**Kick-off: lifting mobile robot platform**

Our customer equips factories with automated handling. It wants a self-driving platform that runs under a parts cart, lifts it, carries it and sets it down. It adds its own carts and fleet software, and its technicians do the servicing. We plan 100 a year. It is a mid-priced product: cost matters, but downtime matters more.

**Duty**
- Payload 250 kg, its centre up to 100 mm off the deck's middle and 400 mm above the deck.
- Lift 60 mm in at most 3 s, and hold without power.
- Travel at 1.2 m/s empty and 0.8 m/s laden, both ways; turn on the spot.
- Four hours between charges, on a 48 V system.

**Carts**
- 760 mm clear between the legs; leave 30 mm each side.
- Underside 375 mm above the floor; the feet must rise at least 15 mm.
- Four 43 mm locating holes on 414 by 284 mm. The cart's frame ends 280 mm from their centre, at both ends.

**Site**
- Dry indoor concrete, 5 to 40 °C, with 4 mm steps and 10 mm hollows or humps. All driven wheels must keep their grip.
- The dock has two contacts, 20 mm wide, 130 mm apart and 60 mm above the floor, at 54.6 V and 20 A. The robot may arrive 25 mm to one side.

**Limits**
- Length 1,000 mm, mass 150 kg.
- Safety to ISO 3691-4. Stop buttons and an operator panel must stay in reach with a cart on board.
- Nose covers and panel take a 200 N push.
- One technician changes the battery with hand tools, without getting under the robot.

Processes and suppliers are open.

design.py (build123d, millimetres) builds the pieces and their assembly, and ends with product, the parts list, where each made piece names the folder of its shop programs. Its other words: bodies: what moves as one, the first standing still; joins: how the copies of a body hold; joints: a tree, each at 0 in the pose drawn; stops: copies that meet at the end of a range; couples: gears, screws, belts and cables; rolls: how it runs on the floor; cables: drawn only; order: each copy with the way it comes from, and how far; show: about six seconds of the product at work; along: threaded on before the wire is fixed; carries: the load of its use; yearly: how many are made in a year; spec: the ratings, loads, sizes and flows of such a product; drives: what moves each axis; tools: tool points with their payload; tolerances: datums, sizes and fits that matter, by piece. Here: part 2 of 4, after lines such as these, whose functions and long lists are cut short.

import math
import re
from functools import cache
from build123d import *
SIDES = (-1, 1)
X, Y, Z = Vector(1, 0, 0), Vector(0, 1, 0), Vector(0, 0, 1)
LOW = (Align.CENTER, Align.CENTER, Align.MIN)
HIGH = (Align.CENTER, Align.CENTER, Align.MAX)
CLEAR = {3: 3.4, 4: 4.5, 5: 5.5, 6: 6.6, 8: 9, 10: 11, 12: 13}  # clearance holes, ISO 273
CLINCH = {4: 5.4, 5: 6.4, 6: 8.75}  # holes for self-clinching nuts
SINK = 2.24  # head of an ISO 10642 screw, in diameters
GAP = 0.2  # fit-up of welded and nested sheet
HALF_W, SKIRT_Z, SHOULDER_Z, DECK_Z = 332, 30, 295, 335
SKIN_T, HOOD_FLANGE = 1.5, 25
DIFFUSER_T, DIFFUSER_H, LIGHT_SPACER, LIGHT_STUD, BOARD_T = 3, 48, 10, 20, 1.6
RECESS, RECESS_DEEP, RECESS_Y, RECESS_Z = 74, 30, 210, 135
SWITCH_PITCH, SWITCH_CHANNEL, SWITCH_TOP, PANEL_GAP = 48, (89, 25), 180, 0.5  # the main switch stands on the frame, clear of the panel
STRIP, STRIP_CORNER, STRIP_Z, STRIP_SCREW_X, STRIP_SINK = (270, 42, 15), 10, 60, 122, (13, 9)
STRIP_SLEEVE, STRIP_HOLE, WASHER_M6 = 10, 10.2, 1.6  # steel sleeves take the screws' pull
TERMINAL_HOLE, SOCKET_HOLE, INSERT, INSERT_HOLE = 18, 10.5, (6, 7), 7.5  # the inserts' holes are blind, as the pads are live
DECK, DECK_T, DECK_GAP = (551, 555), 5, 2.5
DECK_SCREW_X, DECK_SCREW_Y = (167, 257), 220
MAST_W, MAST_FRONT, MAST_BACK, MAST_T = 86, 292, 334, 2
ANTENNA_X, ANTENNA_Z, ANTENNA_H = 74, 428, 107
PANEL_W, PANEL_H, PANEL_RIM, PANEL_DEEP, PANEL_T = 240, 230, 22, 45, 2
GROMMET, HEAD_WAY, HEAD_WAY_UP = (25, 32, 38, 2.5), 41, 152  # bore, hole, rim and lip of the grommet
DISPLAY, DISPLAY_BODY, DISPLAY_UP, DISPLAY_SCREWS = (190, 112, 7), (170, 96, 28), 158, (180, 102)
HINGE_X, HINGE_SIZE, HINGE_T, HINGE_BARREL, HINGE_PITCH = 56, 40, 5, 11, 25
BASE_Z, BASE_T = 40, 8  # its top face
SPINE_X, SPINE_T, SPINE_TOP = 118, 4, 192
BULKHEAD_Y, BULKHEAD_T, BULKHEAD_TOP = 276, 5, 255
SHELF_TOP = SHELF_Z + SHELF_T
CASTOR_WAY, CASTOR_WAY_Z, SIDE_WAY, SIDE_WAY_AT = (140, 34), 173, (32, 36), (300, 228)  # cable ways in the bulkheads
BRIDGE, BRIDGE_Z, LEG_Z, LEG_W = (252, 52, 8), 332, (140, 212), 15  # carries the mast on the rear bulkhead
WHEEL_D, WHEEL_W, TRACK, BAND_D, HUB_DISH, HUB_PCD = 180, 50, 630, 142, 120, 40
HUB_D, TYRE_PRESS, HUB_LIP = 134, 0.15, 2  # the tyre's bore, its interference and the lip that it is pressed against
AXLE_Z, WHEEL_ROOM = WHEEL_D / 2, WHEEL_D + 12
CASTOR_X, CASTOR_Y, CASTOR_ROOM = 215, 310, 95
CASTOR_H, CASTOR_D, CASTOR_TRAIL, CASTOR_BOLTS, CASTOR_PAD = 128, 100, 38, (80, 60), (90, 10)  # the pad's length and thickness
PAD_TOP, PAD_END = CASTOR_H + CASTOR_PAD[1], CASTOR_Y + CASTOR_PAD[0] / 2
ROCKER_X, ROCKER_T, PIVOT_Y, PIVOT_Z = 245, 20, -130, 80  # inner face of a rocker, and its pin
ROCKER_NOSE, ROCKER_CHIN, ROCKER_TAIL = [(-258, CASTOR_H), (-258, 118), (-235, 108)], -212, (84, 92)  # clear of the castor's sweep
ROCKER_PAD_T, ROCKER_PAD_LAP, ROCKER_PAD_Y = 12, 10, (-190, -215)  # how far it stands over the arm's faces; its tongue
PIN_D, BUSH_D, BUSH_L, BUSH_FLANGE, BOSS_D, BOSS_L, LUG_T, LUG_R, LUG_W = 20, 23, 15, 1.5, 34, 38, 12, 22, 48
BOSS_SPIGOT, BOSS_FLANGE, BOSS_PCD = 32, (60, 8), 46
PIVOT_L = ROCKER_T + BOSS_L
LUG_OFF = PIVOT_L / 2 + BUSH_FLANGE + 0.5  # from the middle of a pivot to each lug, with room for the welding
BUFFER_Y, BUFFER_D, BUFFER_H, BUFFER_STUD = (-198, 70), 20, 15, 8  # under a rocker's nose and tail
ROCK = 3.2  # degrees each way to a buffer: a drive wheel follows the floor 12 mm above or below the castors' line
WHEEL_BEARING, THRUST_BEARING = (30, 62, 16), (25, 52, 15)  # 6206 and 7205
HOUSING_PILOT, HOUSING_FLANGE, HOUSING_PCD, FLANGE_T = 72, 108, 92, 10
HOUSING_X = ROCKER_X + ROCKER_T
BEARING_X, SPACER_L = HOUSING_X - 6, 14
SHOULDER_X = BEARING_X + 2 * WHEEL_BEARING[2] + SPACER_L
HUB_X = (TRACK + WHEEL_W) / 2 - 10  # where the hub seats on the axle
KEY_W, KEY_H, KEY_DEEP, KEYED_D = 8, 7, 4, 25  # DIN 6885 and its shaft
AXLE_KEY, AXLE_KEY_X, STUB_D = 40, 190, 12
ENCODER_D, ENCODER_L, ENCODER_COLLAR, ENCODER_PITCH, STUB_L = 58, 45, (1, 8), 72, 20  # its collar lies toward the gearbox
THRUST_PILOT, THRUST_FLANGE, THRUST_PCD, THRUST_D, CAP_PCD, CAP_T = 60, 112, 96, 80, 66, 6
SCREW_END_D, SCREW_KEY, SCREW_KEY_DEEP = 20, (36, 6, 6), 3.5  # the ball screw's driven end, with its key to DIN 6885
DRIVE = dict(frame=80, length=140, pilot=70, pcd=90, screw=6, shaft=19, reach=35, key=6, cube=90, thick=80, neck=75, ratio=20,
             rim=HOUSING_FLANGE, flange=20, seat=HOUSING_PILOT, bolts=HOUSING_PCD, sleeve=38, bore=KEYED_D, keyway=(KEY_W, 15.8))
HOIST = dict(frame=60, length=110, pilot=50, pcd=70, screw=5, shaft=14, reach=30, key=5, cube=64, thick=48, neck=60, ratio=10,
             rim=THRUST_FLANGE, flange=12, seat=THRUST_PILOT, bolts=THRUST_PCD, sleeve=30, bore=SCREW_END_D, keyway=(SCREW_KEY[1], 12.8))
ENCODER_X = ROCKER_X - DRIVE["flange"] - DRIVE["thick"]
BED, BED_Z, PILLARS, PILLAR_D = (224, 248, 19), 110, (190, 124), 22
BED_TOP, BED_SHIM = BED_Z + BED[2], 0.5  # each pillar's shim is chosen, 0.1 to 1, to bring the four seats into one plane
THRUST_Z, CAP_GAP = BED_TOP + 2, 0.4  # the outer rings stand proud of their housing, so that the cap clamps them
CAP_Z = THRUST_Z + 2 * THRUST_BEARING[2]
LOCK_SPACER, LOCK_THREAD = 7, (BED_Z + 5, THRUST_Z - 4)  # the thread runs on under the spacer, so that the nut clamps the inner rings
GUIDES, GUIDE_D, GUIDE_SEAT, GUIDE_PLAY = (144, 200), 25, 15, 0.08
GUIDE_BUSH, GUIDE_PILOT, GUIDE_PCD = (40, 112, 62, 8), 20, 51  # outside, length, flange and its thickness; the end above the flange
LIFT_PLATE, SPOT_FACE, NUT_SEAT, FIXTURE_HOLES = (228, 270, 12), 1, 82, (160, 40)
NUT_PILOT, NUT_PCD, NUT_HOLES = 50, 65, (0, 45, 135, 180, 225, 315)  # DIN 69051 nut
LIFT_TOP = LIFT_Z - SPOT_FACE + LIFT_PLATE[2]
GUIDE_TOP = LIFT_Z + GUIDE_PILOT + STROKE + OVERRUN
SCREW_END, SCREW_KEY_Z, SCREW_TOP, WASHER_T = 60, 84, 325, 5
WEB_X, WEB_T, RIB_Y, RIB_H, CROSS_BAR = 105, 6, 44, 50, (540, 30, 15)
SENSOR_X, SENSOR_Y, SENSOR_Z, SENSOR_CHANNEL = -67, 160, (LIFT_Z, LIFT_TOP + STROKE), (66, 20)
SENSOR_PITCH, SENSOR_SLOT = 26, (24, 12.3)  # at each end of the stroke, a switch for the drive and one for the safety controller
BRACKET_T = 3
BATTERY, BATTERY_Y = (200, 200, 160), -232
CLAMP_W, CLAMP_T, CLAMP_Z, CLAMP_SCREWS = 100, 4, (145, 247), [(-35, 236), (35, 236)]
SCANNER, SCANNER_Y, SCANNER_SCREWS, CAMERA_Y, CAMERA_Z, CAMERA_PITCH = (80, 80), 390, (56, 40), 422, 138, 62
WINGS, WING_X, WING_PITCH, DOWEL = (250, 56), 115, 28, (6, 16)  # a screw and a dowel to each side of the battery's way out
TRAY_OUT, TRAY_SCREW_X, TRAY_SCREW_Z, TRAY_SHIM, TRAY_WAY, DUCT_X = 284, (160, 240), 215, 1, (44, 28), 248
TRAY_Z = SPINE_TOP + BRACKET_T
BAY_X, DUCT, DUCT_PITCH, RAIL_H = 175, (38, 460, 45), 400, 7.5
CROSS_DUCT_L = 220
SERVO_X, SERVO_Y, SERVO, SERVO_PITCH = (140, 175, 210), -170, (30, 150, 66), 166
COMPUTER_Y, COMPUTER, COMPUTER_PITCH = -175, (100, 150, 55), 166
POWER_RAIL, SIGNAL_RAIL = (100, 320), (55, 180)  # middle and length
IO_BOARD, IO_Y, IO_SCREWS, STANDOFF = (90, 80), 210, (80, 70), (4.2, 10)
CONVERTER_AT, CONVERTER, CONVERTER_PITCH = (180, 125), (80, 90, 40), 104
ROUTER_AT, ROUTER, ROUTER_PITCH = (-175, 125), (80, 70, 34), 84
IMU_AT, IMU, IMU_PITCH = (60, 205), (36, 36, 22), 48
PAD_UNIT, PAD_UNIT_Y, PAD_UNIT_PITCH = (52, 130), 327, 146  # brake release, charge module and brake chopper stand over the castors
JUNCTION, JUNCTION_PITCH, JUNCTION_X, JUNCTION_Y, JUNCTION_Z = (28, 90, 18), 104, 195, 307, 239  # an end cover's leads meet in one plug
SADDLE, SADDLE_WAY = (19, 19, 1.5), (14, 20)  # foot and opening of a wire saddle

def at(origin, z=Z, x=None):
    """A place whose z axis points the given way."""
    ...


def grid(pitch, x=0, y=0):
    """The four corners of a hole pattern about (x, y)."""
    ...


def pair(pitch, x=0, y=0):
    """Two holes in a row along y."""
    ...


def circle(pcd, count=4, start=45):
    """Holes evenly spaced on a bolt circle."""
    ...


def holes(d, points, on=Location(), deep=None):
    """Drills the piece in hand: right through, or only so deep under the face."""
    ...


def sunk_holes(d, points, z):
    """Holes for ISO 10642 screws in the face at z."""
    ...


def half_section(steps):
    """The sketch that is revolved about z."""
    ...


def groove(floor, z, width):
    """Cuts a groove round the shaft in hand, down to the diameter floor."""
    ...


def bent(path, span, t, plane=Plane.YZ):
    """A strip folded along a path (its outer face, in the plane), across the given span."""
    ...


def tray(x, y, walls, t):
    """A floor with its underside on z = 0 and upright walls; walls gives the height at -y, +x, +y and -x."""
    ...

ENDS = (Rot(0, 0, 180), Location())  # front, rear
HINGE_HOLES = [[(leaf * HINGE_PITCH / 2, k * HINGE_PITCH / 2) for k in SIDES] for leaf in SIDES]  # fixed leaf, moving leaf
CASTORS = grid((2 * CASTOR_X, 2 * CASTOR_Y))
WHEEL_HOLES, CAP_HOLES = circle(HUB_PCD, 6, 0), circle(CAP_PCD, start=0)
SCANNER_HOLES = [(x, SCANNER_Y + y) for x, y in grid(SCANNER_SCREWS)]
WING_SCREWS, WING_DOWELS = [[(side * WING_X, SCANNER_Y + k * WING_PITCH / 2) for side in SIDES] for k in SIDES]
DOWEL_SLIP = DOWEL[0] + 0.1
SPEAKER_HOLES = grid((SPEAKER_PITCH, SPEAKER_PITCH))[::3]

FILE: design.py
def make_bridge_leg():
    """Narrow at the bottom, beside the gusset's shackle hole."""
    top, deep = BRIDGE_Z - BRIDGE[2], BRIDGE[1] - 5
    with BuildPart() as leg:
        with BuildSketch():
            Polygon((0, LEG_Z[0]), (LEG_W, LEG_Z[0]), (LEG_W, LEG_Z[1]), (deep, LEG_Z[1] + deep - LEG_W), (deep, top), (0, top), align=None)
        extrude(amount=BRIDGE[2])
    return leg.part


def make_scanner_bracket():
    """Lifts off its dowels with scanner and camera on it, and goes back with their aim unchanged."""
    back = SCANNER_Y - 47
    with BuildPart() as bracket:
        add(bent([(SCANNER_Y + 40, BASE_Z), (back, BASE_Z), (back, CAMERA_Z), (CAMERA_Y + 12, CAMERA_Z)], (-42, 42), BRACKET_T))
        with BuildSketch(Plane.XY.offset(BASE_Z)):
            with Locations((0, SCANNER_Y)):
                RectangleRounded(*WINGS, 8)
        extrude(amount=BRACKET_T)
        for d, points in ((CLEAR[5], SCANNER_HOLES), (CLEAR[6], WING_SCREWS), (DOWEL_SLIP, WING_DOWELS)):
            holes(d, points, Pos(0, 0, BASE_Z), 6)
        holes(3, [(side * CAMERA_PITCH / 2, CAMERA_Y) for side in SIDES], Pos(0, 0, CAMERA_Z), 6)
    return bracket.part


# Each tray carries a duct, a rail and units with two ears. The rail is EN 60715, 35 x 7.5.
def tray_screws(side, rail, *units):
    return [*pair(DUCT_PITCH, side * DUCT_X), *pair(rail[1] - 16, side * BAY_X, rail[0])], [point for unit in units for point in pair(*unit)]


POWER_SCREWS = tray_screws(1, POWER_RAIL, *[(SERVO_PITCH, x, SERVO_Y) for x in SERVO_X])
SIGNAL_SCREWS = tray_screws(-1, SIGNAL_RAIL, (COMPUTER_PITCH, -BAY_X, COMPUTER_Y))


def electrics_tray(side, screws):
    """Shorter than the room between the welded bulkheads; washers at the rear make up the rest."""
    span, ends = (-BULKHEAD_Y, BULKHEAD_Y - TRAY_SHIM), TRAY_SCREW_Z + 13 - SPINE_TOP
    with BuildPart() as pan:
        add(tray(sorted((side * SPINE_X, side * TRAY_OUT)), span, (ends, 20 * (side > 0), ends, 20 * (side < 0)), BRACKET_T))
        with BuildSketch():
            with Locations(*pair(DUCT[1] + TRAY_WAY[1], side * DUCT_X)):
                RectangleRounded(*TRAY_WAY, 8)  # the leads from below come up at the duct's ends
        extrude(amount=BRACKET_T, mode=Mode.SUBTRACT)
        holes(CLINCH[4], screws[0] + screws[1], deep=6)
        for y in span:
            holes(CLINCH[5], [(side * x, TRAY_SCREW_Z - SPINE_TOP) for x in TRAY_SCREW_X], at((0, y, 0), -Y, X), 6)
    return pan.part


def make_power_tray():
    return electrics_tray(1, POWER_SCREWS)


def make_signal_tray():
    with BuildPart() as pan:
        add(electrics_tray(-1, SIGNAL_SCREWS))
        holes(STANDOFF[0], grid(IO_SCREWS, -BAY_X, IO_Y), deep=6)
    return pan.part


def make_output_board():
    with BuildPart() as board:
        with BuildSketch():
            RectangleRounded(*IO_BOARD, 2)
        extrude(amount=BOARD_T)
        holes(3.2, grid(IO_SCREWS))
    return board.part


# ---------------------------------------------------------------- Running gear

PIN_END = LUG_OFF + LUG_T
PIN_GROOVE = (PIN_D - 2, 7)  # for the set screws
PIN = [(0, -PIN_END), (PIN_D - 0.04, -PIN_END, 1), (PIN_D - 0.04, PIN_END), (26, PIN_END), (26, PIN_END + 4, 0.5), (0, PIN_END + 4)]
HOUSING_END, SEAT_END = -13, SHOULDER_X - HOUSING_X
HOUSING_OUTSIDE = [(HOUSING_PILOT - 0.03, HOUSING_END, 0.8), (HOUSING_PILOT - 0.03, 0), (HOUSING_FLANGE, 0, 0.5), (HOUSING_FLANGE, FLANGE_T, 0.5),
                   (76, FLANGE_T), (76, SEAT_END + 10, 1)]
HOUSING_INSIDE = [(52, SEAT_END + 10, 0.8), (52, SEAT_END), (WHEEL_BEARING[1], SEAT_END), (WHEEL_BEARING[1], HOUSING_END, 0.8)]
BORE_GROOVE, SHAFT_GROOVE = (65, 2.15), (28.6, 1.6)  # DIN 472 62 x 2 and DIN 471 30 x 1.5
BEARING_SPACER = [(54, 0, 0.3), (WHEEL_BEARING[1] - 0.2, 0, 0.5), (WHEEL_BEARING[1] - 0.2, SPACER_L, 0.5), (54, SPACER_L, 0.3)]
STUB_X, AXLE_END, AXLE_FLANGE, AXLE_PILOT = ENCODER_X - STUB_L, HUB_X + 8, 56, 20
AXLE_SEAT, AXLE_SEAL = WHEEL_BEARING[0] + 0.01, 35  # k5 and h9, both ground
AXLE = [(0, STUB_X), (STUB_D, STUB_X, 0.5), (STUB_D, ENCODER_X + 5), (KEYED_D - 0.02, ENCODER_X + 5, 1), (KEYED_D - 0.02, BEARING_X - 5),
        (AXLE_SEAT, BEARING_X - 5, 1), (AXLE_SEAT, SHOULDER_X), (AXLE_SEAL, SHOULDER_X, 0.5), (AXLE_SEAL, HUB_X - FLANGE_T),
        (AXLE_FLANGE, HUB_X - FLANGE_T, 0.5), (AXLE_FLANGE, HUB_X, 0.5), (AXLE_PILOT - 0.03, HUB_X), (AXLE_PILOT - 0.03, AXLE_END, 0.8), (0, AXLE_END)]
AXLE_HOLE = (10, 8)  # takes a puller's point
HUB_FACE, HUB_BACK = 10, 10 - WHEEL_W  # from its seat on the axle
HUB_SEAT = HUB_D + TYRE_PRESS
HUB = [(BAND_D - 2, HUB_BACK - HUB_LIP), (BAND_D - 2, HUB_BACK), (HUB_SEAT, HUB_BACK), (HUB_SEAT, HUB_FACE, 1), (HUB_DISH, HUB_FACE, 1), (HUB_DISH, HUB_FACE - 2),
       (AXLE_PILOT, HUB_FACE - 2, 0.3), (AXLE_PILOT, 0, 0.5), (HUB_D - 18, 0), (HUB_D - 18, HUB_BACK - HUB_LIP, 1)]
BOSS_SHOULDER = ROCKER_T + BOSS_FLANGE[1]
BOSS = [(BUSH_D, 0, 0.5), (BOSS_SPIGOT - 0.03, 0, 0.5), (BOSS_SPIGOT - 0.03, ROCKER_T), (BOSS_FLANGE[0], ROCKER_T, 0.5), (BOSS_FLANGE[0], BOSS_SHOULDER, 0.5),
        (BOSS_D, BOSS_SHOULDER), (BOSS_D, PIVOT_L, 0.5), (BUSH_D, PIVOT_L, 0.5)]
BOSS_HOLES, BUFFER_THREAD = [(PIVOT_Y + y, PIVOT_Z + z) for y, z in circle(BOSS_PCD)], BUFFER_STUD + 2


def buffer_seat(y):
    """How high a rocker's underside lies at y, if the buffer there is to meet the base plate at the end of the swing."""
    far, swing = abs(y - PIVOT_Y) + (BUFFER_D - 1) / 2, math.radians(ROCK)
    return round(PIVOT_Z + BUFFER_H + (BASE_Z - PIVOT_Z + far * math.sin(swing)) / math.cos(swing), 1)


BUFFERS = [(y, buffer_seat(y)) for y in BUFFER_Y]


def make_rocker():
    """The castor's pad lies on its nose, the pin passes through its middle, and the wheel's housing through its other end."""
    (_, belly), (_, tail) = BUFFERS
    with BuildPart() as rocker:
        with BuildSketch():
            Polygon(*ROCKER_NOSE, (ROCKER_CHIN, belly), (0, belly), (0, tail), (ROCKER_TAIL[0], tail), ROCKER_TAIL, (0, CASTOR_H), align=None)
            with Locations((PIVOT_Y, PIVOT_Z)):
                Circle(BOSS_FLANGE[0] / 2)
            with Locations((0, AXLE_Z)):
                Circle(HOUSING_FLANGE / 2 + 2)
        extrude(amount=ROCKER_T)
        holes(HOUSING_PILOT, [(0, AXLE_Z)])
        holes(CLEAR[8], [(y, AXLE_Z + z) for y, z in circle(HOUSING_PCD)])
        holes(BOSS_SPIGOT, [(PIVOT_Y, PIVOT_Z)])
        holes(6, BOSS_HOLES)
        for seat in BUFFERS:
            holes(6, [(0, 0)], at((*seat, ROCKER_T / 2), Y), BUFFER_THREAD)
            holes(5, [(0, 0)], at((*seat, ROCKER_T / 2), Y), BUFFER_THREAD + 3)
    return rocker.part


def make_rocker_pad():
    """Carries a front castor, with a tongue that is welded onto the rocker; drawn about the castor's axis, and turned over for the other hand."""
    half, inner = CASTOR_PAD[0] / 2, -CASTOR_BOLTS[0] / 2 - 12
    tongue, outer = ROCKER_X - ROCKER_PAD_LAP - CASTOR_X, HOUSING_X + ROCKER_PAD_LAP - CASTOR_X
    tip, root = [-y - CASTOR_Y for y in ROCKER_PAD_Y]
    with BuildPart() as pad:
        with BuildSketch() as outline:
            Polygon((inner, half), (inner, -half), (tongue, root), (tongue, tip), (outer, tip), (outer, half), align=None)
            fillet(outline.vertices(), 6)
        extrude(amount=ROCKER_PAD_T / 2, both=True)
        holes(8, grid(CASTOR_BOLTS))
    return pad.part


def make_pivot_boss():
    """Holds both of a rocker's bushes in one bore; its spigot passes through the rocker, and its flange is screwed to it."""
    with BuildPart() as boss:
        revolve(half_section(BOSS), Axis.Z)
        holes(CLEAR[6], circle(BOSS_PCD))
    return boss.part


def make_pivot_pin():
    with BuildPart() as pin:
        revolve(half_section(PIN), Axis.Z)
        for side in SIDES:
            groove(PIN_GROOVE[0], side * (LUG_OFF + LUG_T / 2) - PIN_GROOVE[1] / 2, PIN_GROOVE[1])
    return pin.part


def make_wheel_housing():
    with BuildPart() as housing:
        revolve(half_section(HOUSING_OUTSIDE + HOUSING_INSIDE), Axis.Z)
        with Locations((0, 0, BEARING_X - HOUSING_X)):
            Cylinder(BORE_GROOVE[0] / 2, BORE_GROOVE[1], align=HIGH, mode=Mode.SUBTRACT)
        holes(CLEAR[8], circle(HOUSING_PCD), deep=FLANGE_T)
    return housing.part


def make_bearing_spacer():
    with BuildPart() as spacer:
        revolve(half_section(BEARING_SPACER), Axis.Z)
    return spacer.part


def key_seat(z, floor=KEYED_D / 2 - KEY_DEEP):
    """The floor of a keyway in a shaft."""
    return at((floor, 0, z), X, Z)


def make_axle():
    with BuildPart() as axle:
        revolve(half_section(AXLE), Axis.Z)
        groove(SHAFT_GROOVE[0], BEARING_X, -SHAFT_GROOVE[1])
        with BuildSketch(key_seat(AXLE_KEY_X)):
            SlotOverall(AXLE_KEY, KEY_W)
        extrude(amount=KEY_H, mode=Mode.SUBTRACT)
        holes(6, WHEEL_HOLES, Pos(0, 0, HUB_X), FLANGE_T)
        holes(AXLE_HOLE[0], [(0, 0)], Pos(0, 0, AXLE_END), AXLE_HOLE[1])
    return axle.part


def make_wheel_hub():
    with BuildPart() as hub:
        revolve(half_section(HUB), Axis.Z)
        sunk_holes(6, WHEEL_HOLES, HUB_FACE - 2)
    return hub.part


# ---------------------------------------------------------------- Lift

THRUST_H, THRUST_FLOOR = CAP_Z - CAP_GAP - BED_TOP, THRUST_Z - BED_TOP
THRUST_OUTSIDE = [(THRUST_PILOT - 0.03, -4, 0.8), (THRUST_PILOT - 0.03, 0), (THRUST_FLANGE, 0, 0.5), (THRUST_FLANGE, FLANGE_T, 0.5), (THRUST_D, FLANGE_T), (THRUST_D, THRUST_H, 0.5)]
THRUST_INSIDE = [(THRUST_BEARING[1], THRUST_H, 0.8), (THRUST_BEARING[1], THRUST_FLOOR), (45, THRUST_FLOOR), (45, -4, 0.5)]
CAP_THREAD = 12
THRUST_SPACER = [(25.1, 0, 0.3), (33, 0, 0.3), (33, LOCK_SPACER, 0.3), (25.1, LOCK_SPACER, 0.3)]
GUIDE_L, GUIDE_THREAD, GUIDE_BORE, BUSH_BORE = GUIDE_TOP - BED_TOP + GUIDE_SEAT, 18, GUIDE_D - 0.04, GUIDE_BUSH[0] + 0.02
GUIDE_POST = [(0, 0), (GUIDE_D, 0, 1), (GUIDE_D, GUIDE_L, 1), (0, GUIDE_L)]
BUSH_HOLES, NUT_BOLTS = [(x + i, y + j) for x, y in grid(GUIDES) for i, j in circle(GUIDE_PCD)], [polar(NUT_PCD / 2, angle) for angle in NUT_HOLES]
SPOT_FACES = [(NUT_SEAT, [(0, 0)]), (GUIDE_BUSH[2] + 2, grid(GUIDES))]
BAR_Z = DECK_Z - DECK_T - CROSS_BAR[2]


def make_lift_bed():
    """Ground on both sides; the seats of the screw's housing and of all four posts are bored in one set-up."""
    with BuildPart() as bed:
        with BuildSketch():
            RectangleRounded(*BED[:2], 24)
            with Locations(*pair(BED[1])):
                RectangleRounded(90, 108, 20, mode=Mode.SUBTRACT)
            with GridLocations(BED[0], 0, 2, 1):
                RectangleRounded(84, 76, 20, mode=Mode.SUBTRACT)
        extrude(amount=BED[2])
        holes(THRUST_PILOT, [(0, 0)])
        holes(CLEAR[8], circle(THRUST_PCD) + grid(PILLARS))
        holes(CLEAR[10], grid(GUIDES))
        holes(GUIDE_BORE, grid(GUIDES), Pos(0, 0, BED[2]), GUIDE_SEAT)
    return bed.part


def make_thrust_housing():
    with BuildPart() as housing:
        revolve(half_section(THRUST_OUTSIDE + THRUST_INSIDE), Axis.Z)
        holes(CLEAR[8], circle(THRUST_PCD), deep=FLANGE_T)
        holes(5, CAP_HOLES, Pos(0, 0, THRUST_H), CAP_THREAD)
        holes(4.2, CAP_HOLES, Pos(0, 0, THRUST_H), CAP_THREAD + 2.4)
    return housing.part


def make_thrust_cap():
    with BuildPart() as cap:
        Cylinder(THRUST_D / 2 + 1, CAP_T, align=LOW)
        holes(45, [(0, 0)])
        holes(CLEAR[5], CAP_HOLES)
    return cap.part


def make_thrust_spacer():
    return turned(THRUST_SPACER)


def sleeve(outside, inside, length):
    with BuildPart() as tube:
        Cylinder(outside / 2, length, align=LOW)
        Cylinder(inside / 2, length, align=LOW, mode=Mode.SUBTRACT)
    return tube.part


def make_guide_post():
    """Cut from shafting that is sold hardened and ground to h6."""
    with BuildPart() as post:
        revolve(half_section(GUIDE_POST), Axis.Z)
        for z in (0, GUIDE_L):
            holes(10, [(0, 0)], Pos(0, 0, z), GUIDE_THREAD)
            holes(8.5, [(0, 0)], Pos(0, 0, z), GUIDE_THREAD + 4.5)
    return post.part


def make_stop_washer():
    return sleeve(38, CLEAR[10], WASHER_T)


def make_lift_plate():
    """The seats of the nut and of the bushes are faced and bored once the carriage is welded."""
    with BuildPart() as plate:
        with BuildSketch(Plane.XY.offset(-SPOT_FACE)):
            RectangleRounded(*LIFT_PLATE[:2], 6)
            with Locations(*pair(GUIDES[1] - 20)):
                RectangleRounded(60, 50, 12, mode=Mode.SUBTRACT)
        extrude(amount=LIFT_PLATE[2])
        for d, points in SPOT_FACES:
            holes(d, points, Pos(0, 0, -SPOT_FACE), SPOT_FACE)
        holes(NUT_PILOT + 1, [(0, 0)])  # the nut finds its own place on the screw before it is bolted
        holes(CLEAR[8], NUT_BOLTS)
        holes(BUSH_BORE, grid(GUIDES))
        holes(5, BUSH_HOLES)
        holes(16, grid(PILLARS))  # the bed's screws and their key pass here
        holes(8.5, grid(FIXTURE_HOLES))  # to hold it on the mill
    return plate.part


def make_lift_rib():
    with BuildPart() as rib:
        Box(2 * WEB_X, RIB_H, WEB_T, align=(Align.CENTER, Align.MIN, Align.MIN))
    return rib.part


def make_lift_web():
    inner, outer, top = DECK_SCREW_Y - CROSS_BAR[1] / 2, DECK_SCREW_Y + CROSS_BAR[1] / 2, DECK_Z - DECK_T
    half = [(LIFT_PLATE[1] / 2 - 8, LIFT_TOP), (outer, BAR_Z - 15), (outer, BAR_Z), (inner - GAP, BAR_Z), (inner - GAP, top)]
    with BuildPart() as web:
        with BuildSketch():
            Polygon(*half, *[(-y, z) for y, z in reversed(half)], align=None)
            with Locations((0, (LIFT_TOP + top) / 2 + 3)), GridLocations(210, 0, 2, 1):
                SlotOverall(100, 44, mode=Mode.SUBTRACT)
        extrude(amount=WEB_T)
    return web.part


def make_cross_bar():
    with BuildPart() as bar:
        Box(*CROSS_BAR, align=LOW)
        holes(5, [(side * x, 0) for side in SIDES for x in DECK_SCREW_X])
    return bar.part


def make_sensor_bracket():
    half, lip = SENSOR_CHANNEL[0] / 2, SENSOR_CHANNEL[1]
    with BuildPart() as bracket:
        add(bent([(half, lip), (half, 0), (-half, 0), (-half, lip)], (BASE_Z, SENSOR_Z[1] + 20), BRACKET_T, Plane.XY))
        with BuildSketch(Plane.XZ):
            with Locations(*[(side * SENSOR_PITCH / 2, z) for side in SIDES for z in SENSOR_Z]):
                SlotOverall(*SENSOR_SLOT, rotation=90)  # each switch is set for height
        extrude(amount=BRACKET_T, both=True, mode=Mode.SUBTRACT)
    return bracket.part


# ---------------------------------------------------------------- Standard parts and bought units

@cache
def make_cap_screw(d, length):
    """ISO 4762."""
    head, key = {3: (5.5, 2.5), 4: (7, 3), 5: (8.5, 4), 6: (10, 5), 8: (13, 6), 10: (16, 8)}[d]
    with BuildPart() as screw:
        revolve(half_section([(0, -length), (d, -length, d / 10), (d, 0), (head, 0), (head, d, d / 10), (0, d)]), Axis.Z)
        with BuildSketch(Plane.XY.offset(d)):
            RegularPolygon(key / 2, 6, major_radius=False)
        extrude(amount=-0.55 * d, mode=Mode.SUBTRACT)
    return screw.part


@cache
def make_button_screw(d, length):
    """ISO 7380."""
    head, high, key = {3: (5.7, 1.65, 2), 4: (7.6, 2.2, 2.5), 5: (9.5, 2.75, 3), 6: (10.5, 3.3, 4), 10: (17.5, 5.5, 6)}[d]
    with BuildPart() as screw:
        revolve(half_section([(0, -length), (d, -length, d / 10), (d, 0), (head, 0), (head, 0.15 * high), (0.8 * head, 0.65 * high), (0.5 * head, high), (0, high)]), Axis.Z)
        with BuildSketch(Plane.XY.offset(high)):
            RegularPolygon(key / 2, 6, major_radius=False)
        extrude(amount=-0.6 * high, mode=Mode.SUBTRACT)
    return screw.part


@cache
def make_sunk_screw(d, length):
    """ISO 10642."""
    with BuildPart() as screw:
        revolve(half_section([(0, -length), (d, -length, d / 10), (d, (1 - SINK) * d / 2), (SINK * d, 0), (0, 0)]), Axis.Z)
        with BuildSketch():
            RegularPolygon(0.32 * d, 6, major_radius=False)
        extrude(amount=-0.4 * d, mode=Mode.SUBTRACT)
    return screw.part


@cache
def make_set_screw(d, length):
    """ISO 4026."""
    with BuildPart() as screw:
        revolve(half_section([(0, -length), (d, -length, d / 8), (d, 0), (0, 0)]), Axis.Z)
        with BuildSketch():
            RegularPolygon(d / 4, 6, major_radius=False)
        extrude(amount=-d / 2, mode=Mode.SUBTRACT)
    return screw.part


def hexagon_nut(d, flats, high):
    with BuildPart() as nut:
        with BuildSketch():
            RegularPolygon(flats / 2, 6, major_radius=False)
            Circle(d / 2, mode=Mode.SUBTRACT)
        extrude(amount=high)
    return nut.part


def turned(steps):
    with BuildPart() as piece:
        revolve(half_section(steps), Axis.Z)
    return piece.part


def make_nut(d):
    """ISO 7040, with a nylon ring."""
    flats, hexagon, high = {3: (5.5, 2.4, 4), 4: (7, 3.2, 5), 8: (13, 6.8, 9.2), 12: (18, 10.8, 14.4)}[d]
    with BuildPart() as nut:
        add(hexagon_nut(d, flats, hexagon))
        revolve(half_section([(d, hexagon), (0.94 * flats, hexagon), (0.8 * flats, high), (d, high)]), Axis.Z)
    return nut.part


def make_clinch_nut(d):
    body, high = {4: (7.9, 2), 5: (8.7, 2), 6: (11, 4)}[d]
    return turned([(d, -0.9), (CLINCH[d], -0.9), (CLINCH[d], 0), (body, 0), (body, high), (d, high)])


def make_dowel():
    """ISO 2338."""
    return turned([(0, 0), (DOWEL[0], 0, 0.6), (DOWEL[0], DOWEL[1], 0.6), (0, DOWEL[1])])


def make_weld_stud(d, length):
    """ISO 13918 PT."""
    return turned([(0, 0), (d + 1.5, 0), (d + 1.5, 1), (d, 1), (d, length, 0.3), (0, length)])


def make_bed_shim():
    return sleeve(14, 8.1, BED_SHIM)


def make_light_spacer():
    return sleeve(6, 3.2, LIGHT_SPACER)


def make_standoff():
    return sleeve(STANDOFF[0], 3, STANDOFF[1])


def make_insert():
    return turned([(5, 0), (INSERT[0], 0), (INSERT[0], -INSERT[1]), (5, -INSERT[1])])


def make_washer(d):
    """ISO 7089."""
    return sleeve(*{5: (10, 5.3, TRAY_SHIM), 6: (12, 6.4, WASHER_M6)}[d])


def make_grommet():
    bore, hole, rim, lip = GROMMET
    return turned([(bore, -lip, 1), (rim, -lip, 1), (rim, 0), (hole, 0), (hole, PANEL_T), (rim, PANEL_T), (rim, PANEL_T + lip, 1), (bore, PANEL_T + lip, 1)])


def make_strip_sleeve():
    return sleeve(STRIP_SLEEVE, 6.4, STRIP[2] - STRIP_SINK[1])


def make_key(length, width=KEY_W, high=KEY_H):
    with BuildPart() as key:
        with BuildSketch():
            SlotOverall(length, width)
        extrude(amount=high)
    return key.part


def make_tyre():
    with BuildPart() as tyre:
        with Locations((0, 0, HUB_BACK)):
            Cylinder(WHEEL_D / 2, WHEEL_W, align=LOW)
        fillet(tyre.edges().filter_by(GeomType.CIRCLE), 5)
        holes(BAND_D, [(0, 0)])
    return tyre.part


def make_tyre_band():
    return turned([(HUB_D, HUB_BACK, 0.5), (BAND_D, HUB_BACK), (BAND_D, HUB_FACE), (HUB_D, HUB_FACE, 0.5)])


def make_inner_ring(bore, outside, width):
    rim = bore + 0.32 * (outside - bore)
    return turned([(bore, 0, 0.5), (rim, 0), (rim, width), (bore, width, 0.5)])


def make_outer_ring(bore, outside, width):
    """With its balls and both seals."""
    rim, race = bore + 0.32 * (outside - bore) + 0.2, bore + 0.72 * (outside - bore)
    return turned([(rim, 0.6), (race, 0.6), (race, 0), (outside, 0, 0.5), (outside, width, 0.5), (race, width), (race, width - 0.6), (rim, width - 0.6)])


def circlip(outside, inside, thick, gap):
    with BuildPart() as clip:
        with BuildSketch():
            Circle(outside / 2)
            Circle(inside / 2, mode=Mode.SUBTRACT)
            Rectangle(gap, outside, align=(Align.CENTER, Align.MAX), mode=Mode.SUBTRACT)
            with Locations(*[polar((outside + inside) / 4, side * 14 - 90) for side in SIDES]):
                Circle(1, mode=Mode.SUBTRACT)
        extrude(amount=-thick)
    return clip.part


def make_bore_circlip():
    return circlip(BORE_GROOVE[0], 54, 2, 8)


def make_shaft_circlip():
    return circlip(36, SHAFT_GROOVE[0], 1.5, 4)


def make_shaft_seal():
    return turned([(52, 0), (52, 7), (37, 7), (35, 3), (35, 2), (38, 2), (40, 5.5), (49, 5.5), (49, 0)])


def make_pivot_bush():
    return turned([(PIN_D, -BUSH_L), (BUSH_D, -BUSH_L, 0.4), (BUSH_D, 0), (30, 0), (30, BUSH_FLANGE), (PIN_D, BUSH_FLANGE)])


def make_buffer():
    return turned([(0, -BUFFER_STUD), (6, -BUFFER_STUD, 0.6), (6, 0), (BUFFER_D, 0), (BUFFER_D - 1, BUFFER_H), (0, BUFFER_H)])


def make_lock_nut():
    """DIN 981 KM5."""
    with BuildPart() as nut:
        revolve(half_section([(25, -7), (38, -7, 0.5), (38, -2), (32, 0), (25, 0)]), Axis.Z)
        with PolarLocations(19, 4):
            Box(4, 5, 20, mode=Mode.SUBTRACT)
    return nut.part


SCREW_KEY_SEAT = key_seat(SCREW_KEY_Z, SCREW_END_D / 2 - SCREW_KEY_DEEP)


def make_ball_screw():
    end, journal = SCREW_END_D - 0.02, THRUST_BEARING[0]
    with BuildPart() as screw:
        revolve(half_section([(0, SCREW_END), (end, SCREW_END, 1), (end, LOCK_THREAD[0]), (journal, LOCK_THREAD[0], 1), (journal, CAP_Z), (32, CAP_Z),
                              (32, SCREW_TOP, 1.5), (0, SCREW_TOP)]), Axis.Z)
        with BuildSketch(SCREW_KEY_SEAT):
            SlotOverall(*SCREW_KEY[:2])
        extrude(amount=SCREW_KEY[2], mode=Mode.SUBTRACT)
    return screw.part


def make_ball_nut():
    with BuildPart() as nut:
        revolve(half_section([(32.4, -12), (80, -12), (80, 0), (NUT_PILOT, 0), (NUT_PILOT, 40, 0.8), (32.4, 40)]), Axis.Z)
        Box(80, 62, 100, mode=Mode.INTERSECT)
        holes(CLEAR[8], NUT_BOLTS)
    return nut.part


def make_guide_bush():
    outside, length, flange, thick = GUIDE_BUSH
    bore, foot = GUIDE_D + GUIDE_PLAY, GUIDE_PILOT - length
    with BuildPart() as bush:
        revolve(half_section([(bore, foot, 1), (outside, foot, 0.5), (outside, -thick), (flange, -thick, 0.5), (flange, 0), (outside, 0),
                              (outside, GUIDE_PILOT, 0.8), (bore, GUIDE_PILOT)]), Axis.Z)
        holes(CLEAR[5], circle(GUIDE_PCD), deep=thick)
    return bush.part


def make_castor_plate():
    with BuildPart() as plate:
        with BuildSketch():
            RectangleRounded(100, 85, 7.5)
        extrude(amount=-3)
        holes(CLEAR[8], grid(CASTOR_BOLTS))
        revolve(half_section([(0, -3), (46, -3), (59, -7.5), (12, -7.5), (12, -15.7), (18, -15.7), (12, -18.7), (0, -18.7)]), Axis.Z)  # upper race and king pin
    return plate.part


CASTOR_AXLE = at((-CASTOR_TRAIL, 0, CASTOR_D / 2 - CASTOR_H), Y, X)


def make_castor_fork():
    with BuildPart() as fork:
        with BuildSketch(Plane.XZ):
            Polygon((32, -13), (-32, -13), (-CASTOR_TRAIL - 13, -76), (-CASTOR_TRAIL - 5, -91), (-CASTOR_TRAIL + 10, -88), (32, -23), align=None)
        extrude(amount=24.5, both=True)
        with Locations((0, 0, -15.5)):
            Box(200, 44, 100, align=HIGH, mode=Mode.SUBTRACT)
        with Locations((0, 0, -13)):
            Cone(32, 29.5, 5.3, align=LOW)  # lower race
        holes(12.2, [(0, 0)], deep=20)
        with Locations(CASTOR_AXLE):
            Cylinder(5, 62)
        for side in SIDES:
            with BuildSketch(CASTOR_AXLE * Pos(0, 0, side * 27.5)):
                RegularPolygon(8, 6, major_radius=False)
            extrude(amount=3, both=True)
    return fork.part


def make_castor_wheel():
    half = [(10.2, 21.8), (22, 21.8), (22, 7), (66, 7), (66, 15), (76, 16), (CASTOR_D, 16, 4)]
    return turned(half + [(d, -z, *edge) for d, z, *edge in reversed(half)])


# Servo motors: z is the shaft, with the flange's face on z = 0 and the plugs toward +y.
MOTOR_FLANGE, BRAKE_L, COVER_L, PLUG_H = 8, 26, 26, 8

def motor_plug(size, which):
    """0 is the plug for phases and brake, 1 that of the encoder."""
    return at((0, size["frame"] / 2 - which * 6, (40, 15)[which] - size["length"]), Y)


def motor_section(size):
    with BuildSketch() as section:
        Rectangle(size["frame"], size["frame"])
        with Locations(*circle(size["pcd"] + 14)):
            Circle(size["screw"] + 8, mode=Mode.SUBTRACT)  # room for the screws and their key
    return section.sketch


def make_motor_stator(size):
    length = size["length"] - BRAKE_L - COVER_L
    with BuildPart() as stator:
        extrude(motor_section(size), amount=-length)
        with BuildSketch():
            RectangleRounded(size["frame"], size["frame"], 5)
        extrude(amount=-MOTOR_FLANGE)
        Cylinder(size["pilot"] / 2, 3, align=LOW)
        holes(CLEAR[size["screw"]], circle(size["pcd"]), deep=MOTOR_FLANGE)
        holes(size["shaft"] + 0.1, [(0, 0)], deep=length)
        holes(size["frame"] / 2 + 1, [(0, 0)], Pos(0, 0, -length / 2), length / 2 - 10)
    return stator.part


def make_motor_brake(size):
    with BuildPart() as brake:
        extrude(Pos(0, 0, COVER_L - size["length"]) * motor_section(size), amount=BRAKE_L)
        holes(size["shaft"] + 0.1, [(0, 0)], deep=size["length"])
        with Locations(motor_plug(size, 0)):
            Cylinder(8, 2 * PLUG_H)
    return brake.part


def make_motor_encoder(size):
    with BuildPart() as encoder:
        with Locations((0, 0, -size["length"])):
            Cylinder(size["frame"] / 2 - 6, COVER_L, align=LOW)
        chamfer(encoder.edges().group_by(Axis.Z)[0], 3)
        holes(size["shaft"] + 0.1, [(0, 0)], Pos(0, 0, COVER_L - size["length"]), 12)
        with Locations(motor_plug(size, 1)):
            Cylinder(6, 2 * PLUG_H)
    return encoder.part


def shaft_key(size, start, end, play=0):
    """The key that comes with a shaft, on its +x side, or the keyway for it."""
    with Locations((size["shaft"] / 2 + play, 0, (start + end) / 2)):
        Box(0.8 * size["key"], size["key"], abs(end - start), mode=Mode.SUBTRACT if play else Mode.ADD)


def make_motor_rotor(size):
    shaft, core, back = size["shaft"], size["frame"] / 2, BRAKE_L + COVER_L + 11 - size["length"]
    tail = COVER_L - 11 - size["length"]
    with BuildPart() as rotor:
        revolve(half_section([(0, tail), (shaft, tail), (shaft, back), (core, back), (core, -11), (shaft, -11), (shaft, size["reach"], 0.5), (0, size["reach"])]), Axis.Z)
        shaft_key(size, 8, size["reach"] - 3)
    return rotor.part


# Gearboxes: z is the output, with the mounting face on z = 0 and the motor toward +x.
def gear_centre(size):
    return -size["flange"] - size["thick"] / 2


def motor_face(size):
    return at((size["neck"], 0, gear_centre(size)), -X, Y)


def crown(size):
    return size["neck"] - size["reach"] - 7


def make_gearbox_case(size):
    with BuildPart() as case:
        with BuildSketch(Plane.XY.offset(-size["flange"])):
            RectangleRounded(size["cube"], size["cube"], 6)
        extrude(amount=-size["thick"])
        with BuildSketch():
            Circle(size["rim"] / 2)
        extrude(amount=-size["flange"])
        Cylinder(size["seat"] / 2 - 0.01, 3, align=LOW)
        with BuildSketch(motor_face(size)):
            RectangleRounded(size["frame"], size["frame"], 5)
        extrude(amount=size["neck"] - size["cube"] / 2 + 6)
        holes(2 * crown(size) + 4, [(0, 0)], Pos(0, 0, gear_centre(size)), size["thick"] / 4)
        holes(size["sleeve"] + 0.1, [(0, 0)], deep=120)
        holes(8, circle(size["bolts"]), deep=size["flange"])
        holes(size["shaft"] + 12.1, [(0, 0)], motor_face(size), size["reach"] + 5.05)
        holes(16, [(0, 0)], motor_face(size), size["reach"] + 12)
        holes(size["pilot"] + 0.04, [(0, 0)], motor_face(size), 4)
        holes(size["screw"], circle(size["pcd"]), motor_face(size), 14)
        if size is DRIVE:
            holes(4, [(side * ENCODER_PITCH / 2, 0) for side in SIDES], Pos(0, 0, ENCODER_X - ROCKER_X), 8)
    return case.part


def make_gearbox_input(size):
    """Keyed hub and hypoid pinion, on the motor's axis."""
    hub, tip = size["shaft"] + 12, size["neck"] - size["sleeve"] / 2 - 1
    with BuildPart() as pinion:
        revolve(half_section([(size["shaft"], 5), (hub, 5), (hub, size["reach"] + 5), (14, size["reach"] + 5), (12, tip), (0, tip),
                              (0, size["reach"]), (size["shaft"], size["reach"])]), Axis.Z)
        shaft_key(size, 5, size["reach"], 0.3)
    return pinion.part


def make_gearbox_output(size):
    """Crown wheel on a hollow keyed sleeve."""
    back = -size["flange"] - size["thick"]
    with BuildPart() as output:
        with Locations((0, 0, back)):
            Cylinder(size["sleeve"] / 2, -back, align=LOW)
        with Locations((0, 0, gear_centre(size) + 7.5)):
            Cylinder(crown(size), size["thick"] / 4 - 7.55, align=LOW)
        with Locations((0, 0, gear_centre(size) - size["thick"] / 4 + 0.05)):
            Cylinder(size["sleeve"] / 2 + 4, 5, align=LOW)  # thrust collar
        holes(size["bore"], [(0, 0)], deep=120)
        Box(size["keyway"][1], size["keyway"][0] + 0.05, 240, align=(Align.MIN, Align.CENTER, Align.CENTER), mode=Mode.SUBTRACT)
    return output.part


ENCODER_BODY = ENCODER_COLLAR[1] + 1
ENCODER_PLUG, COLLAR_SCREW = at((0, ENCODER_D / 2, ENCODER_BODY + 6), Y), at((0, STUB_D, sum(ENCODER_COLLAR) / 2), Y)


def make_wheel_encoder():
    """Its spring bracket stands on the gearbox, to each side of the collar."""
    with BuildPart() as encoder:
        with BuildSketch():
            SlotOverall(ENCODER_PITCH + 12, 14)
        extrude(amount=2)
        Box(ENCODER_D - 4, 14, ENCODER_BODY, align=LOW)
        Box(ENCODER_D - 8, 14, ENCODER_BODY, align=LOW, mode=Mode.SUBTRACT)
        with Locations((0, 0, ENCODER_BODY)):
            Cylinder(ENCODER_D / 2, ENCODER_L - ENCODER_BODY, align=LOW)
        holes(20.2, [(0, 0)], deep=STUB_L + 5.1)
        holes(CLEAR[4], [(side * ENCODER_PITCH / 2, 0) for side in SIDES])
        with Locations(ENCODER_PLUG):
            Cylinder(6, 2 * PLUG_H)
    return encoder.part


def make_encoder_hub():
    face, back = ENCODER_COLLAR
    with BuildPart() as hub:
        revolve(half_section([(STUB_D, face, 0.5), (2 * STUB_D, face), (2 * STUB_D, back), (20, back), (20, STUB_L + 5), (0, STUB_L + 5), (0, STUB_L + 1), (STUB_D, STUB_L + 1)]), Axis.Z)
        holes(3, [(0, 0)], COLLAR_SCREW, STUB_D)
    return hub.part


# ---------------------------------------------------------------- Bought electrics with their plugs

SERVO_PLUGS, LIMIT_PLUGS, JUNCTION_PLUGS = [(0, y) for y in range(-65, 66, 26)], [(0, 26), (0, 52)], [(0, y) for y in range(-35, 36, 14)]
COMPUTER_PLUGS = [(x, y) for y in (-60, 60) for x in range(-30, 31, 15)]
ROUTER_PLUGS = [(x, -20) for x in range(-30, 31, 15)] + [(-20, 20), (20, 20)]
CONVERTER_PLUGS, IMU_PLUGS, BATTERY_PLUGS = [(-20, 30), (-20, -30), (20, -30)], [(0, 0)], [(65, 140), (85, 110), (-75, 140)]
BLOCK_PLUGS = [(x, y) for x in (-25, 15) for y in range(-40, 41, 16)]
SAFETY_PLUGS = [(x, y) for x in (-35, 35) for y in range(-45, 46, 10)]
TERMINAL_PLUGS = [(x, y) for x in (-20, 20) for y in range(-22, 24, 15)]
CONTACTOR_PLUGS, TWO_POLES = [(-30, 0), (30, 0), (30, 15), (-30, -15), (30, -15)], [(-30, 0), (30, 0)]
BREAKER_PLUGS, SWITCH_PLUGS = grid((60, 18)), [(x, 0) for x in range(-21, 22, 14)]
RELEASE_PLUGS, CHARGE_PLUGS, CHARGE_INLETS, CHOPPER_PLUGS = [(x, 0) for x in range(-55, 51, 15)], [(x, 0) for x in range(-30, 16, 15)], [(-10, -45), (10, -45)], [(0, 0)]
IO_PLUGS = [(x, -25) for x in (-20, 0, 20)] + [(x, 25) for x in (-25, -10)]
LONG_PLUGS, SHORT_PLUG, BOARD_PLUG_H = (-130, -60, 130), 0, 7
RAIL_UNIT_H, SWITCH_DEEP, STOP_DEEP, START_DEEP, SENSOR_L, SPEAKER_H, SOCKET_L, JACK_L = 55, 50, 47, 32, 50, 33, 36, 8
RELEASE_H, MODULE_H, SERVICE_DEEP, JUNCTION_STUD = 70, 46, 40, 10
BATTERY_FACE = at((0, -BATTERY[1] / 2, 0), -Y, X)
SHELF_UNIT_FACE, PAD_UNIT_FACE = [at((-PAD_UNIT[0] / 2, 0, CASTOR_WAY_Z - seat), -X, -Y) for seat in (SHELF_TOP, PAD_TOP)]
SERVICE_PLUG = at((2.5, 0, 5 - SERVICE_DEEP), X)


def plugs(points, face, size=11):
    """Keyed plugs in their sockets."""
    with BuildSketch(face) as outline:
        with Locations(*points):
            Rectangle(size, size - 2)
        chamfer(outline.vertices().group_by(Axis.X)[0], 2)
    extrude(outline.sketch, amount=PLUG_H)


def eared_unit(size, pitch, points, fins=0, face=None):
    with BuildPart() as unit:
        with BuildSketch():
            RectangleRounded(size[0], pitch + 14, 4)
        extrude(amount=3)
        with BuildSketch():
            RectangleRounded(*size[:2], 3)
        extrude(amount=size[2])
        if fins:
            with Locations((0, 0, size[2])), GridLocations(size[0] / (fins + 1), 0, fins, 1):
                Box(4, size[1] - 50, 8, align=HIGH, mode=Mode.SUBTRACT)
        holes(CLEAR[4], pair(pitch), deep=3)
        plugs(points, face or Pos(0, 0, size[2]))
    return unit.part


def make_servo_drive():
    return eared_unit(SERVO, SERVO_PITCH, SERVO_PLUGS)


def make_lift_controller():
    return eared_unit(SERVO, SERVO_PITCH, SERVO_PLUGS + LIMIT_PLUGS)


def make_junction():
    with BuildPart() as junction:
        add(eared_unit(JUNCTION, JUNCTION_PITCH, JUNCTION_PLUGS))
        holes(6, pair(JUNCTION_PITCH), deep=1.2)  # room for a weld stud's flange
    return junction.part


def make_computer():
    return eared_unit(COMPUTER, COMPUTER_PITCH, COMPUTER_PLUGS, 11)


def make_router():
    return eared_unit(ROUTER, ROUTER_PITCH, ROUTER_PLUGS)


def make_converter():
    return eared_unit(CONVERTER, CONVERTER_PITCH, CONVERTER_PLUGS, 9)


def make_inertial_sensor():
    return eared_unit(IMU, IMU_PITCH, IMU_PLUGS)


def make_release_unit():
    return eared_unit((*PAD_UNIT, RELEASE_H), PAD_UNIT_PITCH, RELEASE_PLUGS, face=SHELF_UNIT_FACE)


def make_charge_module():
    with BuildPart() as module:
        add(eared_unit((*PAD_UNIT, MODULE_H), PAD_UNIT_PITCH, CHARGE_PLUGS, face=SHELF_UNIT_FACE))
        plugs(CHARGE_INLETS, Pos(0, 0, MODULE_H))
    return module.part


def make_brake_chopper():
    return eared_unit((*PAD_UNIT, MODULE_H), PAD_UNIT_PITCH, CHOPPER_PLUGS, 5, PAD_UNIT_FACE)


def make_rail(length):
    with BuildPart() as rail:
        with BuildSketch(Plane.XZ):
            Polygon((0, 0), (13.5, 0), (13.5, RAIL_H - 1), (17.5, RAIL_H - 1), (17.5, RAIL_H), (12.5, RAIL_H), (12.5, 1), (0, 1), align=None)
            mirror(about=Plane.YZ)
        extrude(amount=length / 2, both=True)
        holes(CLEAR[4], pair(length - 16))
    return rail.part


def rail_unit(length, width, points, nose=0):
    """Snaps over the rail's lips, which lie on z = 0."""
    with BuildPart() as unit:
        Box(length, width, RAIL_UNIT_H, align=LOW)
        with BuildSketch(Plane.XZ):
            Polygon((17.6, 0), (17.6, -1.05), (16.9, -1.05), (18.2, -4), (19.2, -4), (19.2, 0), align=None)
            mirror(about=Plane.YZ)
        extrude(amount=width / 2 - 4, both=True)
        if nose:
            Box(45, width, RAIL_UNIT_H + nose, align=LOW)
        plugs(points, Pos(0, 0, RAIL_UNIT_H))
    return unit.part


def make_power_block():
    return rail_unit(70, 94, BLOCK_PLUGS)


def make_contactor():
    return rail_unit(78, 45, CONTACTOR_PLUGS, 20)


def make_precharge_resistor():
    return rail_unit(78, 18, TWO_POLES)


def make_breaker():
    with BuildPart() as breaker:
        add(rail_unit(82, 36, BREAKER_PLUGS, 14))
        with Locations((5, 0, RAIL_UNIT_H + 14)):
            Box(8, 30, 8, align=LOW)  # toggle
    return breaker.part


def make_safety_controller():
    return rail_unit(96, 104, SAFETY_PLUGS, 24)


def make_terminals():
    return rail_unit(56, 60, TERMINAL_PLUGS)


def make_duct():
    width, length, high = DUCT
    with BuildPart() as duct:
        Box(*DUCT, align=LOW)
        with Locations((0, 0, 1.5)):
            Box(width - 3, length, high, align=LOW, mode=Mode.SUBTRACT)
        with Locations((0, 0, 10)), GridLocations(0, 20, 1, 22):
            Box(width, 8, high, align=LOW, mode=Mode.SUBTRACT)
        holes(CLEAR[4], pair(DUCT_PITCH), deep=2)
    return duct.part


def make_cross_duct():
    """With its lid on; the leads pass along x."""
    width, _, high = DUCT
    with BuildPart() as duct:
        Box(CROSS_DUCT_L, width, high, align=LOW)
        with Locations((0, 0, 1.5)):
            Box(CROSS_DUCT_L, width - 3, high - 3, align=LOW, mode=Mode.SUBTRACT)
        holes(8, [(x, 0) for x, _ in CLAMP_SCREWS], deep=2)
    return duct.part


def make_saddle():
    """Cables pass along x."""
    with BuildPart() as saddle:
        with BuildSketch(Plane.YZ):
            with Locations((0, SADDLE[2] + SADDLE_WAY[1] / 2)):
                RectangleRounded(*[size + 2 * SADDLE[2] for size in SADDLE_WAY], 3.5)
                RectangleRounded(*SADDLE_WAY, 2, mode=Mode.SUBTRACT)
        extrude(amount=2.5, both=True)
        Box(*SADDLE, align=LOW)
    return saddle.part


def make_battery():
    with BuildPart() as battery:
        Box(*BATTERY, align=LOW)
        fillet(battery.edges(), 4)
        with BuildSketch(BATTERY_FACE):
            with Locations((0, 65)):
                RectangleRounded(110, 60, 8)  # a sunk grip, with its bar
                Rectangle(110, 12, mode=Mode.SUBTRACT)
        extrude(amount=-25, mode=Mode.SUBTRACT)
        plugs(BATTERY_PLUGS, BATTERY_FACE, 18)
    return battery.part


SCANNER_PLUGS, CAMERA_PLUG = [at((SCANNER[0] / 2, -25, z), X) for z in (15, 39)], at((0, -12, 17), -Y)


def make_scanner():
    with BuildPart() as scanner:
        with BuildSketch():
            RectangleRounded(*SCANNER, 8)
        extrude(amount=57)
        revolve(half_section([(0, 57), (58, 57), (72, 82), (76, 82), (76, 89, 2), (0, 89)]), Axis.Z)  # window and cap
        holes(5, grid(SCANNER_SCREWS), deep=8)
        with Locations(*SCANNER_PLUGS):
            Cylinder(7, 2 * PLUG_H)
    return scanner.part


def make_camera():
    with BuildPart() as camera:
        Box(50, 24, 28, align=LOW)
        fillet(camera.edges().filter_by(Axis.Y), 3)
        Box(CAMERA_PITCH + 10, 16, 3, align=LOW)
        holes(CLEAR[3], [(side * CAMERA_PITCH / 2, 0) for side in SIDES])
        holes(9, [(x, 0) for x in (-15, 0, 15)], at((0, 12, 14), Y, X), 1)  # lenses
        with Locations(CAMERA_PLUG):
            Cylinder(5, 2 * PLUG_H)
    return camera.part


def make_speaker():
    with BuildPart() as speaker:
        with BuildSketch():
            RectangleRounded(66, 66, 6)
            Circle(28, mode=Mode.SUBTRACT)
        extrude(amount=3)
        revolve(half_section([(56, 1), (60, 1), (60, 4), (34, 18), (45, 18), (45, SPEAKER_H), (0, SPEAKER_H), (0, 12), (18, 15)]), Axis.Z)
        holes(CLEAR[4], SPEAKER_HOLES)
    return speaker.part


def make_limit_sensor():
    """Its face is on z = 0 and looks along -z."""
    return turned([(0, 0), (12, 0, 0.5), (12, SENSOR_L - 6), (9, SENSOR_L - 6), (9, SENSOR_L), (0, SENSOR_L)])


def make_sensor_nut():
    return hexagon_nut(12, 17, 4)


def make_stop_button():
    return turned([(0, -13), (22, -13), (22, 0), (29.5, 0), (29.5, 16, 1.2), (18.3, 16), (18.3, 6), (0, 6)])


def make_stop_head():
    with BuildPart() as head:
        with BuildSketch(Plane.XZ):
            with BuildLine():
                Polyline((0, 39), (0, 12), (9, 12), (9, 21), (14, 21), (15, 29), (20, 32), (20, 34))
                RadiusArc((20, 34), (0, 39), -42.5)
            make_face()
        revolve(axis=Axis.Z)
    return head.part


def make_stop_block():
    """Fixing ring and three contact blocks."""
    with BuildPart() as block:
        with Locations((0, 0, -SKIN_T)):
            Cylinder(14.5, 13, align=HIGH)
        with Locations((0, 0, -STOP_DEEP)):
            Box(22, 34, STOP_DEEP - 14, align=LOW)
        holes(22, [(0, 0)], deep=13.5)
    return block.part


def make_start_button():
    return turned([(0, -START_DEEP), (18, -START_DEEP), (18, -16), (22, -16), (22, 0), (29, 0), (29, 5, 1.5), (18.2, 5), (18.2, 0), (0, 0)])


def make_start_cap():
    return turned([(0, 0), (18, 0), (18, 5.5, 0.5), (0, 5.5)])


def make_start_nut():
    return hexagon_nut(22, 25, 3)


def service_body(front):
    """A 22 mm panel part with its plug at the side; front is its outline above the panel."""
    with BuildPart() as body:
        revolve(half_section([(0, -SERVICE_DEEP), (18, -SERVICE_DEEP), (18, -16), (22, -16), (22, 0), (29, 0), *front]), Axis.Z)
        with Locations(SERVICE_PLUG):
            Box(6, 6, 2 * PLUG_H)
    return body.part


def make_release_switch():
    return service_body([(29, 5, 1.5), (18.2, 5), (18.2, 0), (0, 0)])


def make_release_lock():
    """The barrel, with the key drawn out."""
    with BuildPart() as barrel:
        Cylinder(9, 6, align=LOW)
        with Locations((0, 0, 6)):
            Box(2, 8, 5, align=HIGH, mode=Mode.SUBTRACT)
    return barrel.part


def make_charging_socket():
    return service_body([(29, 3, 1), (17, 3), (17, -12), (0, -12)])


def make_switch_plate():
    with BuildPart() as plate:
        with BuildSketch():
            RectangleRounded(64, 64, 4)
        extrude(amount=4)
        holes(CLEAR[4], grid((SWITCH_PITCH, SWITCH_PITCH)))
        holes(8.2, [(0, 0)])
    return plate.part


def make_switch_handle():
    with BuildPart() as handle:
        revolve(half_section([(0, -12), (8, -12), (8, 4), (20, 4), (20, 10, 1), (0, 10)]), Axis.Z)
        with BuildSketch(Plane.XY.offset(5)):
            SlotOverall(52, 11, rotation=90)
        extrude(amount=RECESS_DEEP - 6)
    return handle.part


def make_switch_body():
    with BuildPart() as body:
        Box(58, 58, SWITCH_DEEP, align=HIGH)
        with Locations((0, 0, -SWITCH_DEEP)), Locations(*SWITCH_PLUGS):
            Box(12, 20, PLUG_H, align=HIGH)  # shrouded terminals: charger in, battery in, battery out, charger out
        holes(4, grid((SWITCH_PITCH, SWITCH_PITCH)), deep=10)
        holes(8.1, [(0, 0)], deep=11)
    return body.part


def make_cable_socket():
    """Screwed to the back of a charging pad, metal on metal; the wire is crimped in its tail."""
    with BuildPart() as socket:
        revolve(half_section([(5, 0), (10, 0), (10, -22), (8, -24), (8, -SOCKET_L), (0, -SOCKET_L), (0, -9), (5, -9)]), Axis.Z)
        with Locations(*[(side * 5, 0, -18) for side in SIDES]):
            Box(2, 10, 8, mode=Mode.SUBTRACT)  # spanner flats
    return socket.part


def make_display():
    with BuildPart() as display:
        with BuildSketch():
            RectangleRounded(*DISPLAY[:2], 4)
        extrude(amount=DISPLAY[2])
        Box(*DISPLAY_BODY, align=HIGH)
        with Locations((0, 0, DISPLAY[2])):
            Box(154, 86, 1, align=HIGH, mode=Mode.SUBTRACT)  # glass
        holes(3, grid(DISPLAY_SCREWS), deep=5.5)
    return display.part


def make_antenna():
    """z points out of the mast's wall, and y up."""
    out = ANTENNA_X - MAST_W / 2
    with BuildPart() as antenna:
        revolve(half_section([(0, -JACK_L), (6.35, -JACK_L), (6.35, 0), (11, 0), (11, 10), (9, 10), (9, out), (0, out)]), Axis.Z)  # SMA bulkhead jack, 1/4-36
        with Locations(at((0, -5, out), Y)):
            Cone(5, 3.5, ANTENNA_H + 5, align=LOW)
    return antenna.part


def make_antenna_nut():
    return hexagon_nut(6.35, 8, 2)


def hinge_leaf(side, low, high):
    """The pin runs along y, over the leaves' backs on z = 0."""
    inner, pin = HINGE_BARREL / 2 + 0.3, at((0, (low + high) / 2, HINGE_BARREL / 2), Y)
    with BuildPart() as leaf:
        with Locations((side * (HINGE_SIZE / 2 + inner) / 2, 0, 0)):
            Box(HINGE_SIZE / 2 - inner, HINGE_SIZE, HINGE_T, align=LOW)
        fillet(leaf.edges().filter_by(Axis.Z).sort_by(lambda e: side * e.center().X)[-2:], 3)
        with Locations((side * inner / 2, (low + high) / 2, 0)):
            Box(inner, high - low, HINGE_T, align=LOW)
        with Locations(pin):
            Cylinder(HINGE_BARREL / 2, high - low)
        sunk_holes(4, HINGE_HOLES[side > 0], HINGE_T)
        with Locations(at((0, 0, HINGE_BARREL / 2), Y)):
            Cylinder(2.5 if side < 0 else 2.52, HINGE_SIZE, mode=Mode.ADD if side < 0 else Mode.SUBTRACT)
    return leaf.part


def make_fixed_leaf():
    return hinge_leaf(-1, -HINGE_SIZE / 2, 4.8)


def make_moving_leaf():
    return hinge_leaf(1, 5, HINGE_SIZE / 2)


# ---------------------------------------------------------------- Places

def on(place, points, z=0, under=False):
    """Places at the points of a face; a screw there comes from above it, or from under it."""
    return [place * Pos(*point, z) * Rot(180 * under, 0, 0) for point in points]


def level(origin, axis):
    """A place on a level axis, with its y upward."""
    return at(origin, axis, Z.cross(axis))


def stuck(normal, face, along, spots):
    """Places on a face that is square to an axis; face is its coordinate on that axis, and spots give the other two."""
    k = [abs(v) for v in normal].index(1)
    return [at((*spot[:k], face, *spot[k:]), normal, along) for spot in spots]


FLOOR, TRAY_TOP = Pos(0, 0, BASE_Z), Pos(0, 0, TRAY_Z)
BULKHEADS = [end * level((0, BULKHEAD_Y, 0), Y) for end in ENDS]
PIVOTS = [level((side * (ROCKER_X + PIVOT_L / 2), PIVOT_Y, PIVOT_Z), side * X) for side in SIDES]
LUGS = [pivot * Pos(0, 0, z) for pivot in PIVOTS for z in (-PIN_END, LUG_OFF)]
BOSSES = [pivot * Pos(0, 0, -PIVOT_L / 2) for pivot in PIVOTS]
AXLES = [at((0, 0, AXLE_Z), side * X, -Y) for side in SIDES]  # z is the distance from the middle
ENCODERS = [level((side * ENCODER_X, 0, AXLE_Z), -side * X) for side in SIDES]
MOTORS = [level((side * (ROCKER_X + gear_centre(DRIVE)), -DRIVE["neck"], AXLE_Z), Y) for side in SIDES]
FORKS = [at((*point, CASTOR_H), Z, -Y) for point in CASTORS]
CORNERS = grid((2, 2))  # the signs of x and y at each castor


def over_castors(end, z):
    return [at((side * CASTOR_X, end * CASTOR_Y, z), side * end * Z, side * X) for side in SIDES]


HOIST_BOX = at((0, 0, BED_Z), Z, Y)
HOIST_MOTOR = at((0, HOIST["neck"], BED_Z + gear_centre(HOIST)), -Y, -Z)  # its plugs point to +x
LIMITS, DECK_SENSORS = [[at((SENSOR_X + side * SENSOR_PITCH / 2, LIFT_PLATE[1] / 2 + 2, z), Y) for z in SENSOR_Z] for side in (1, -1)]
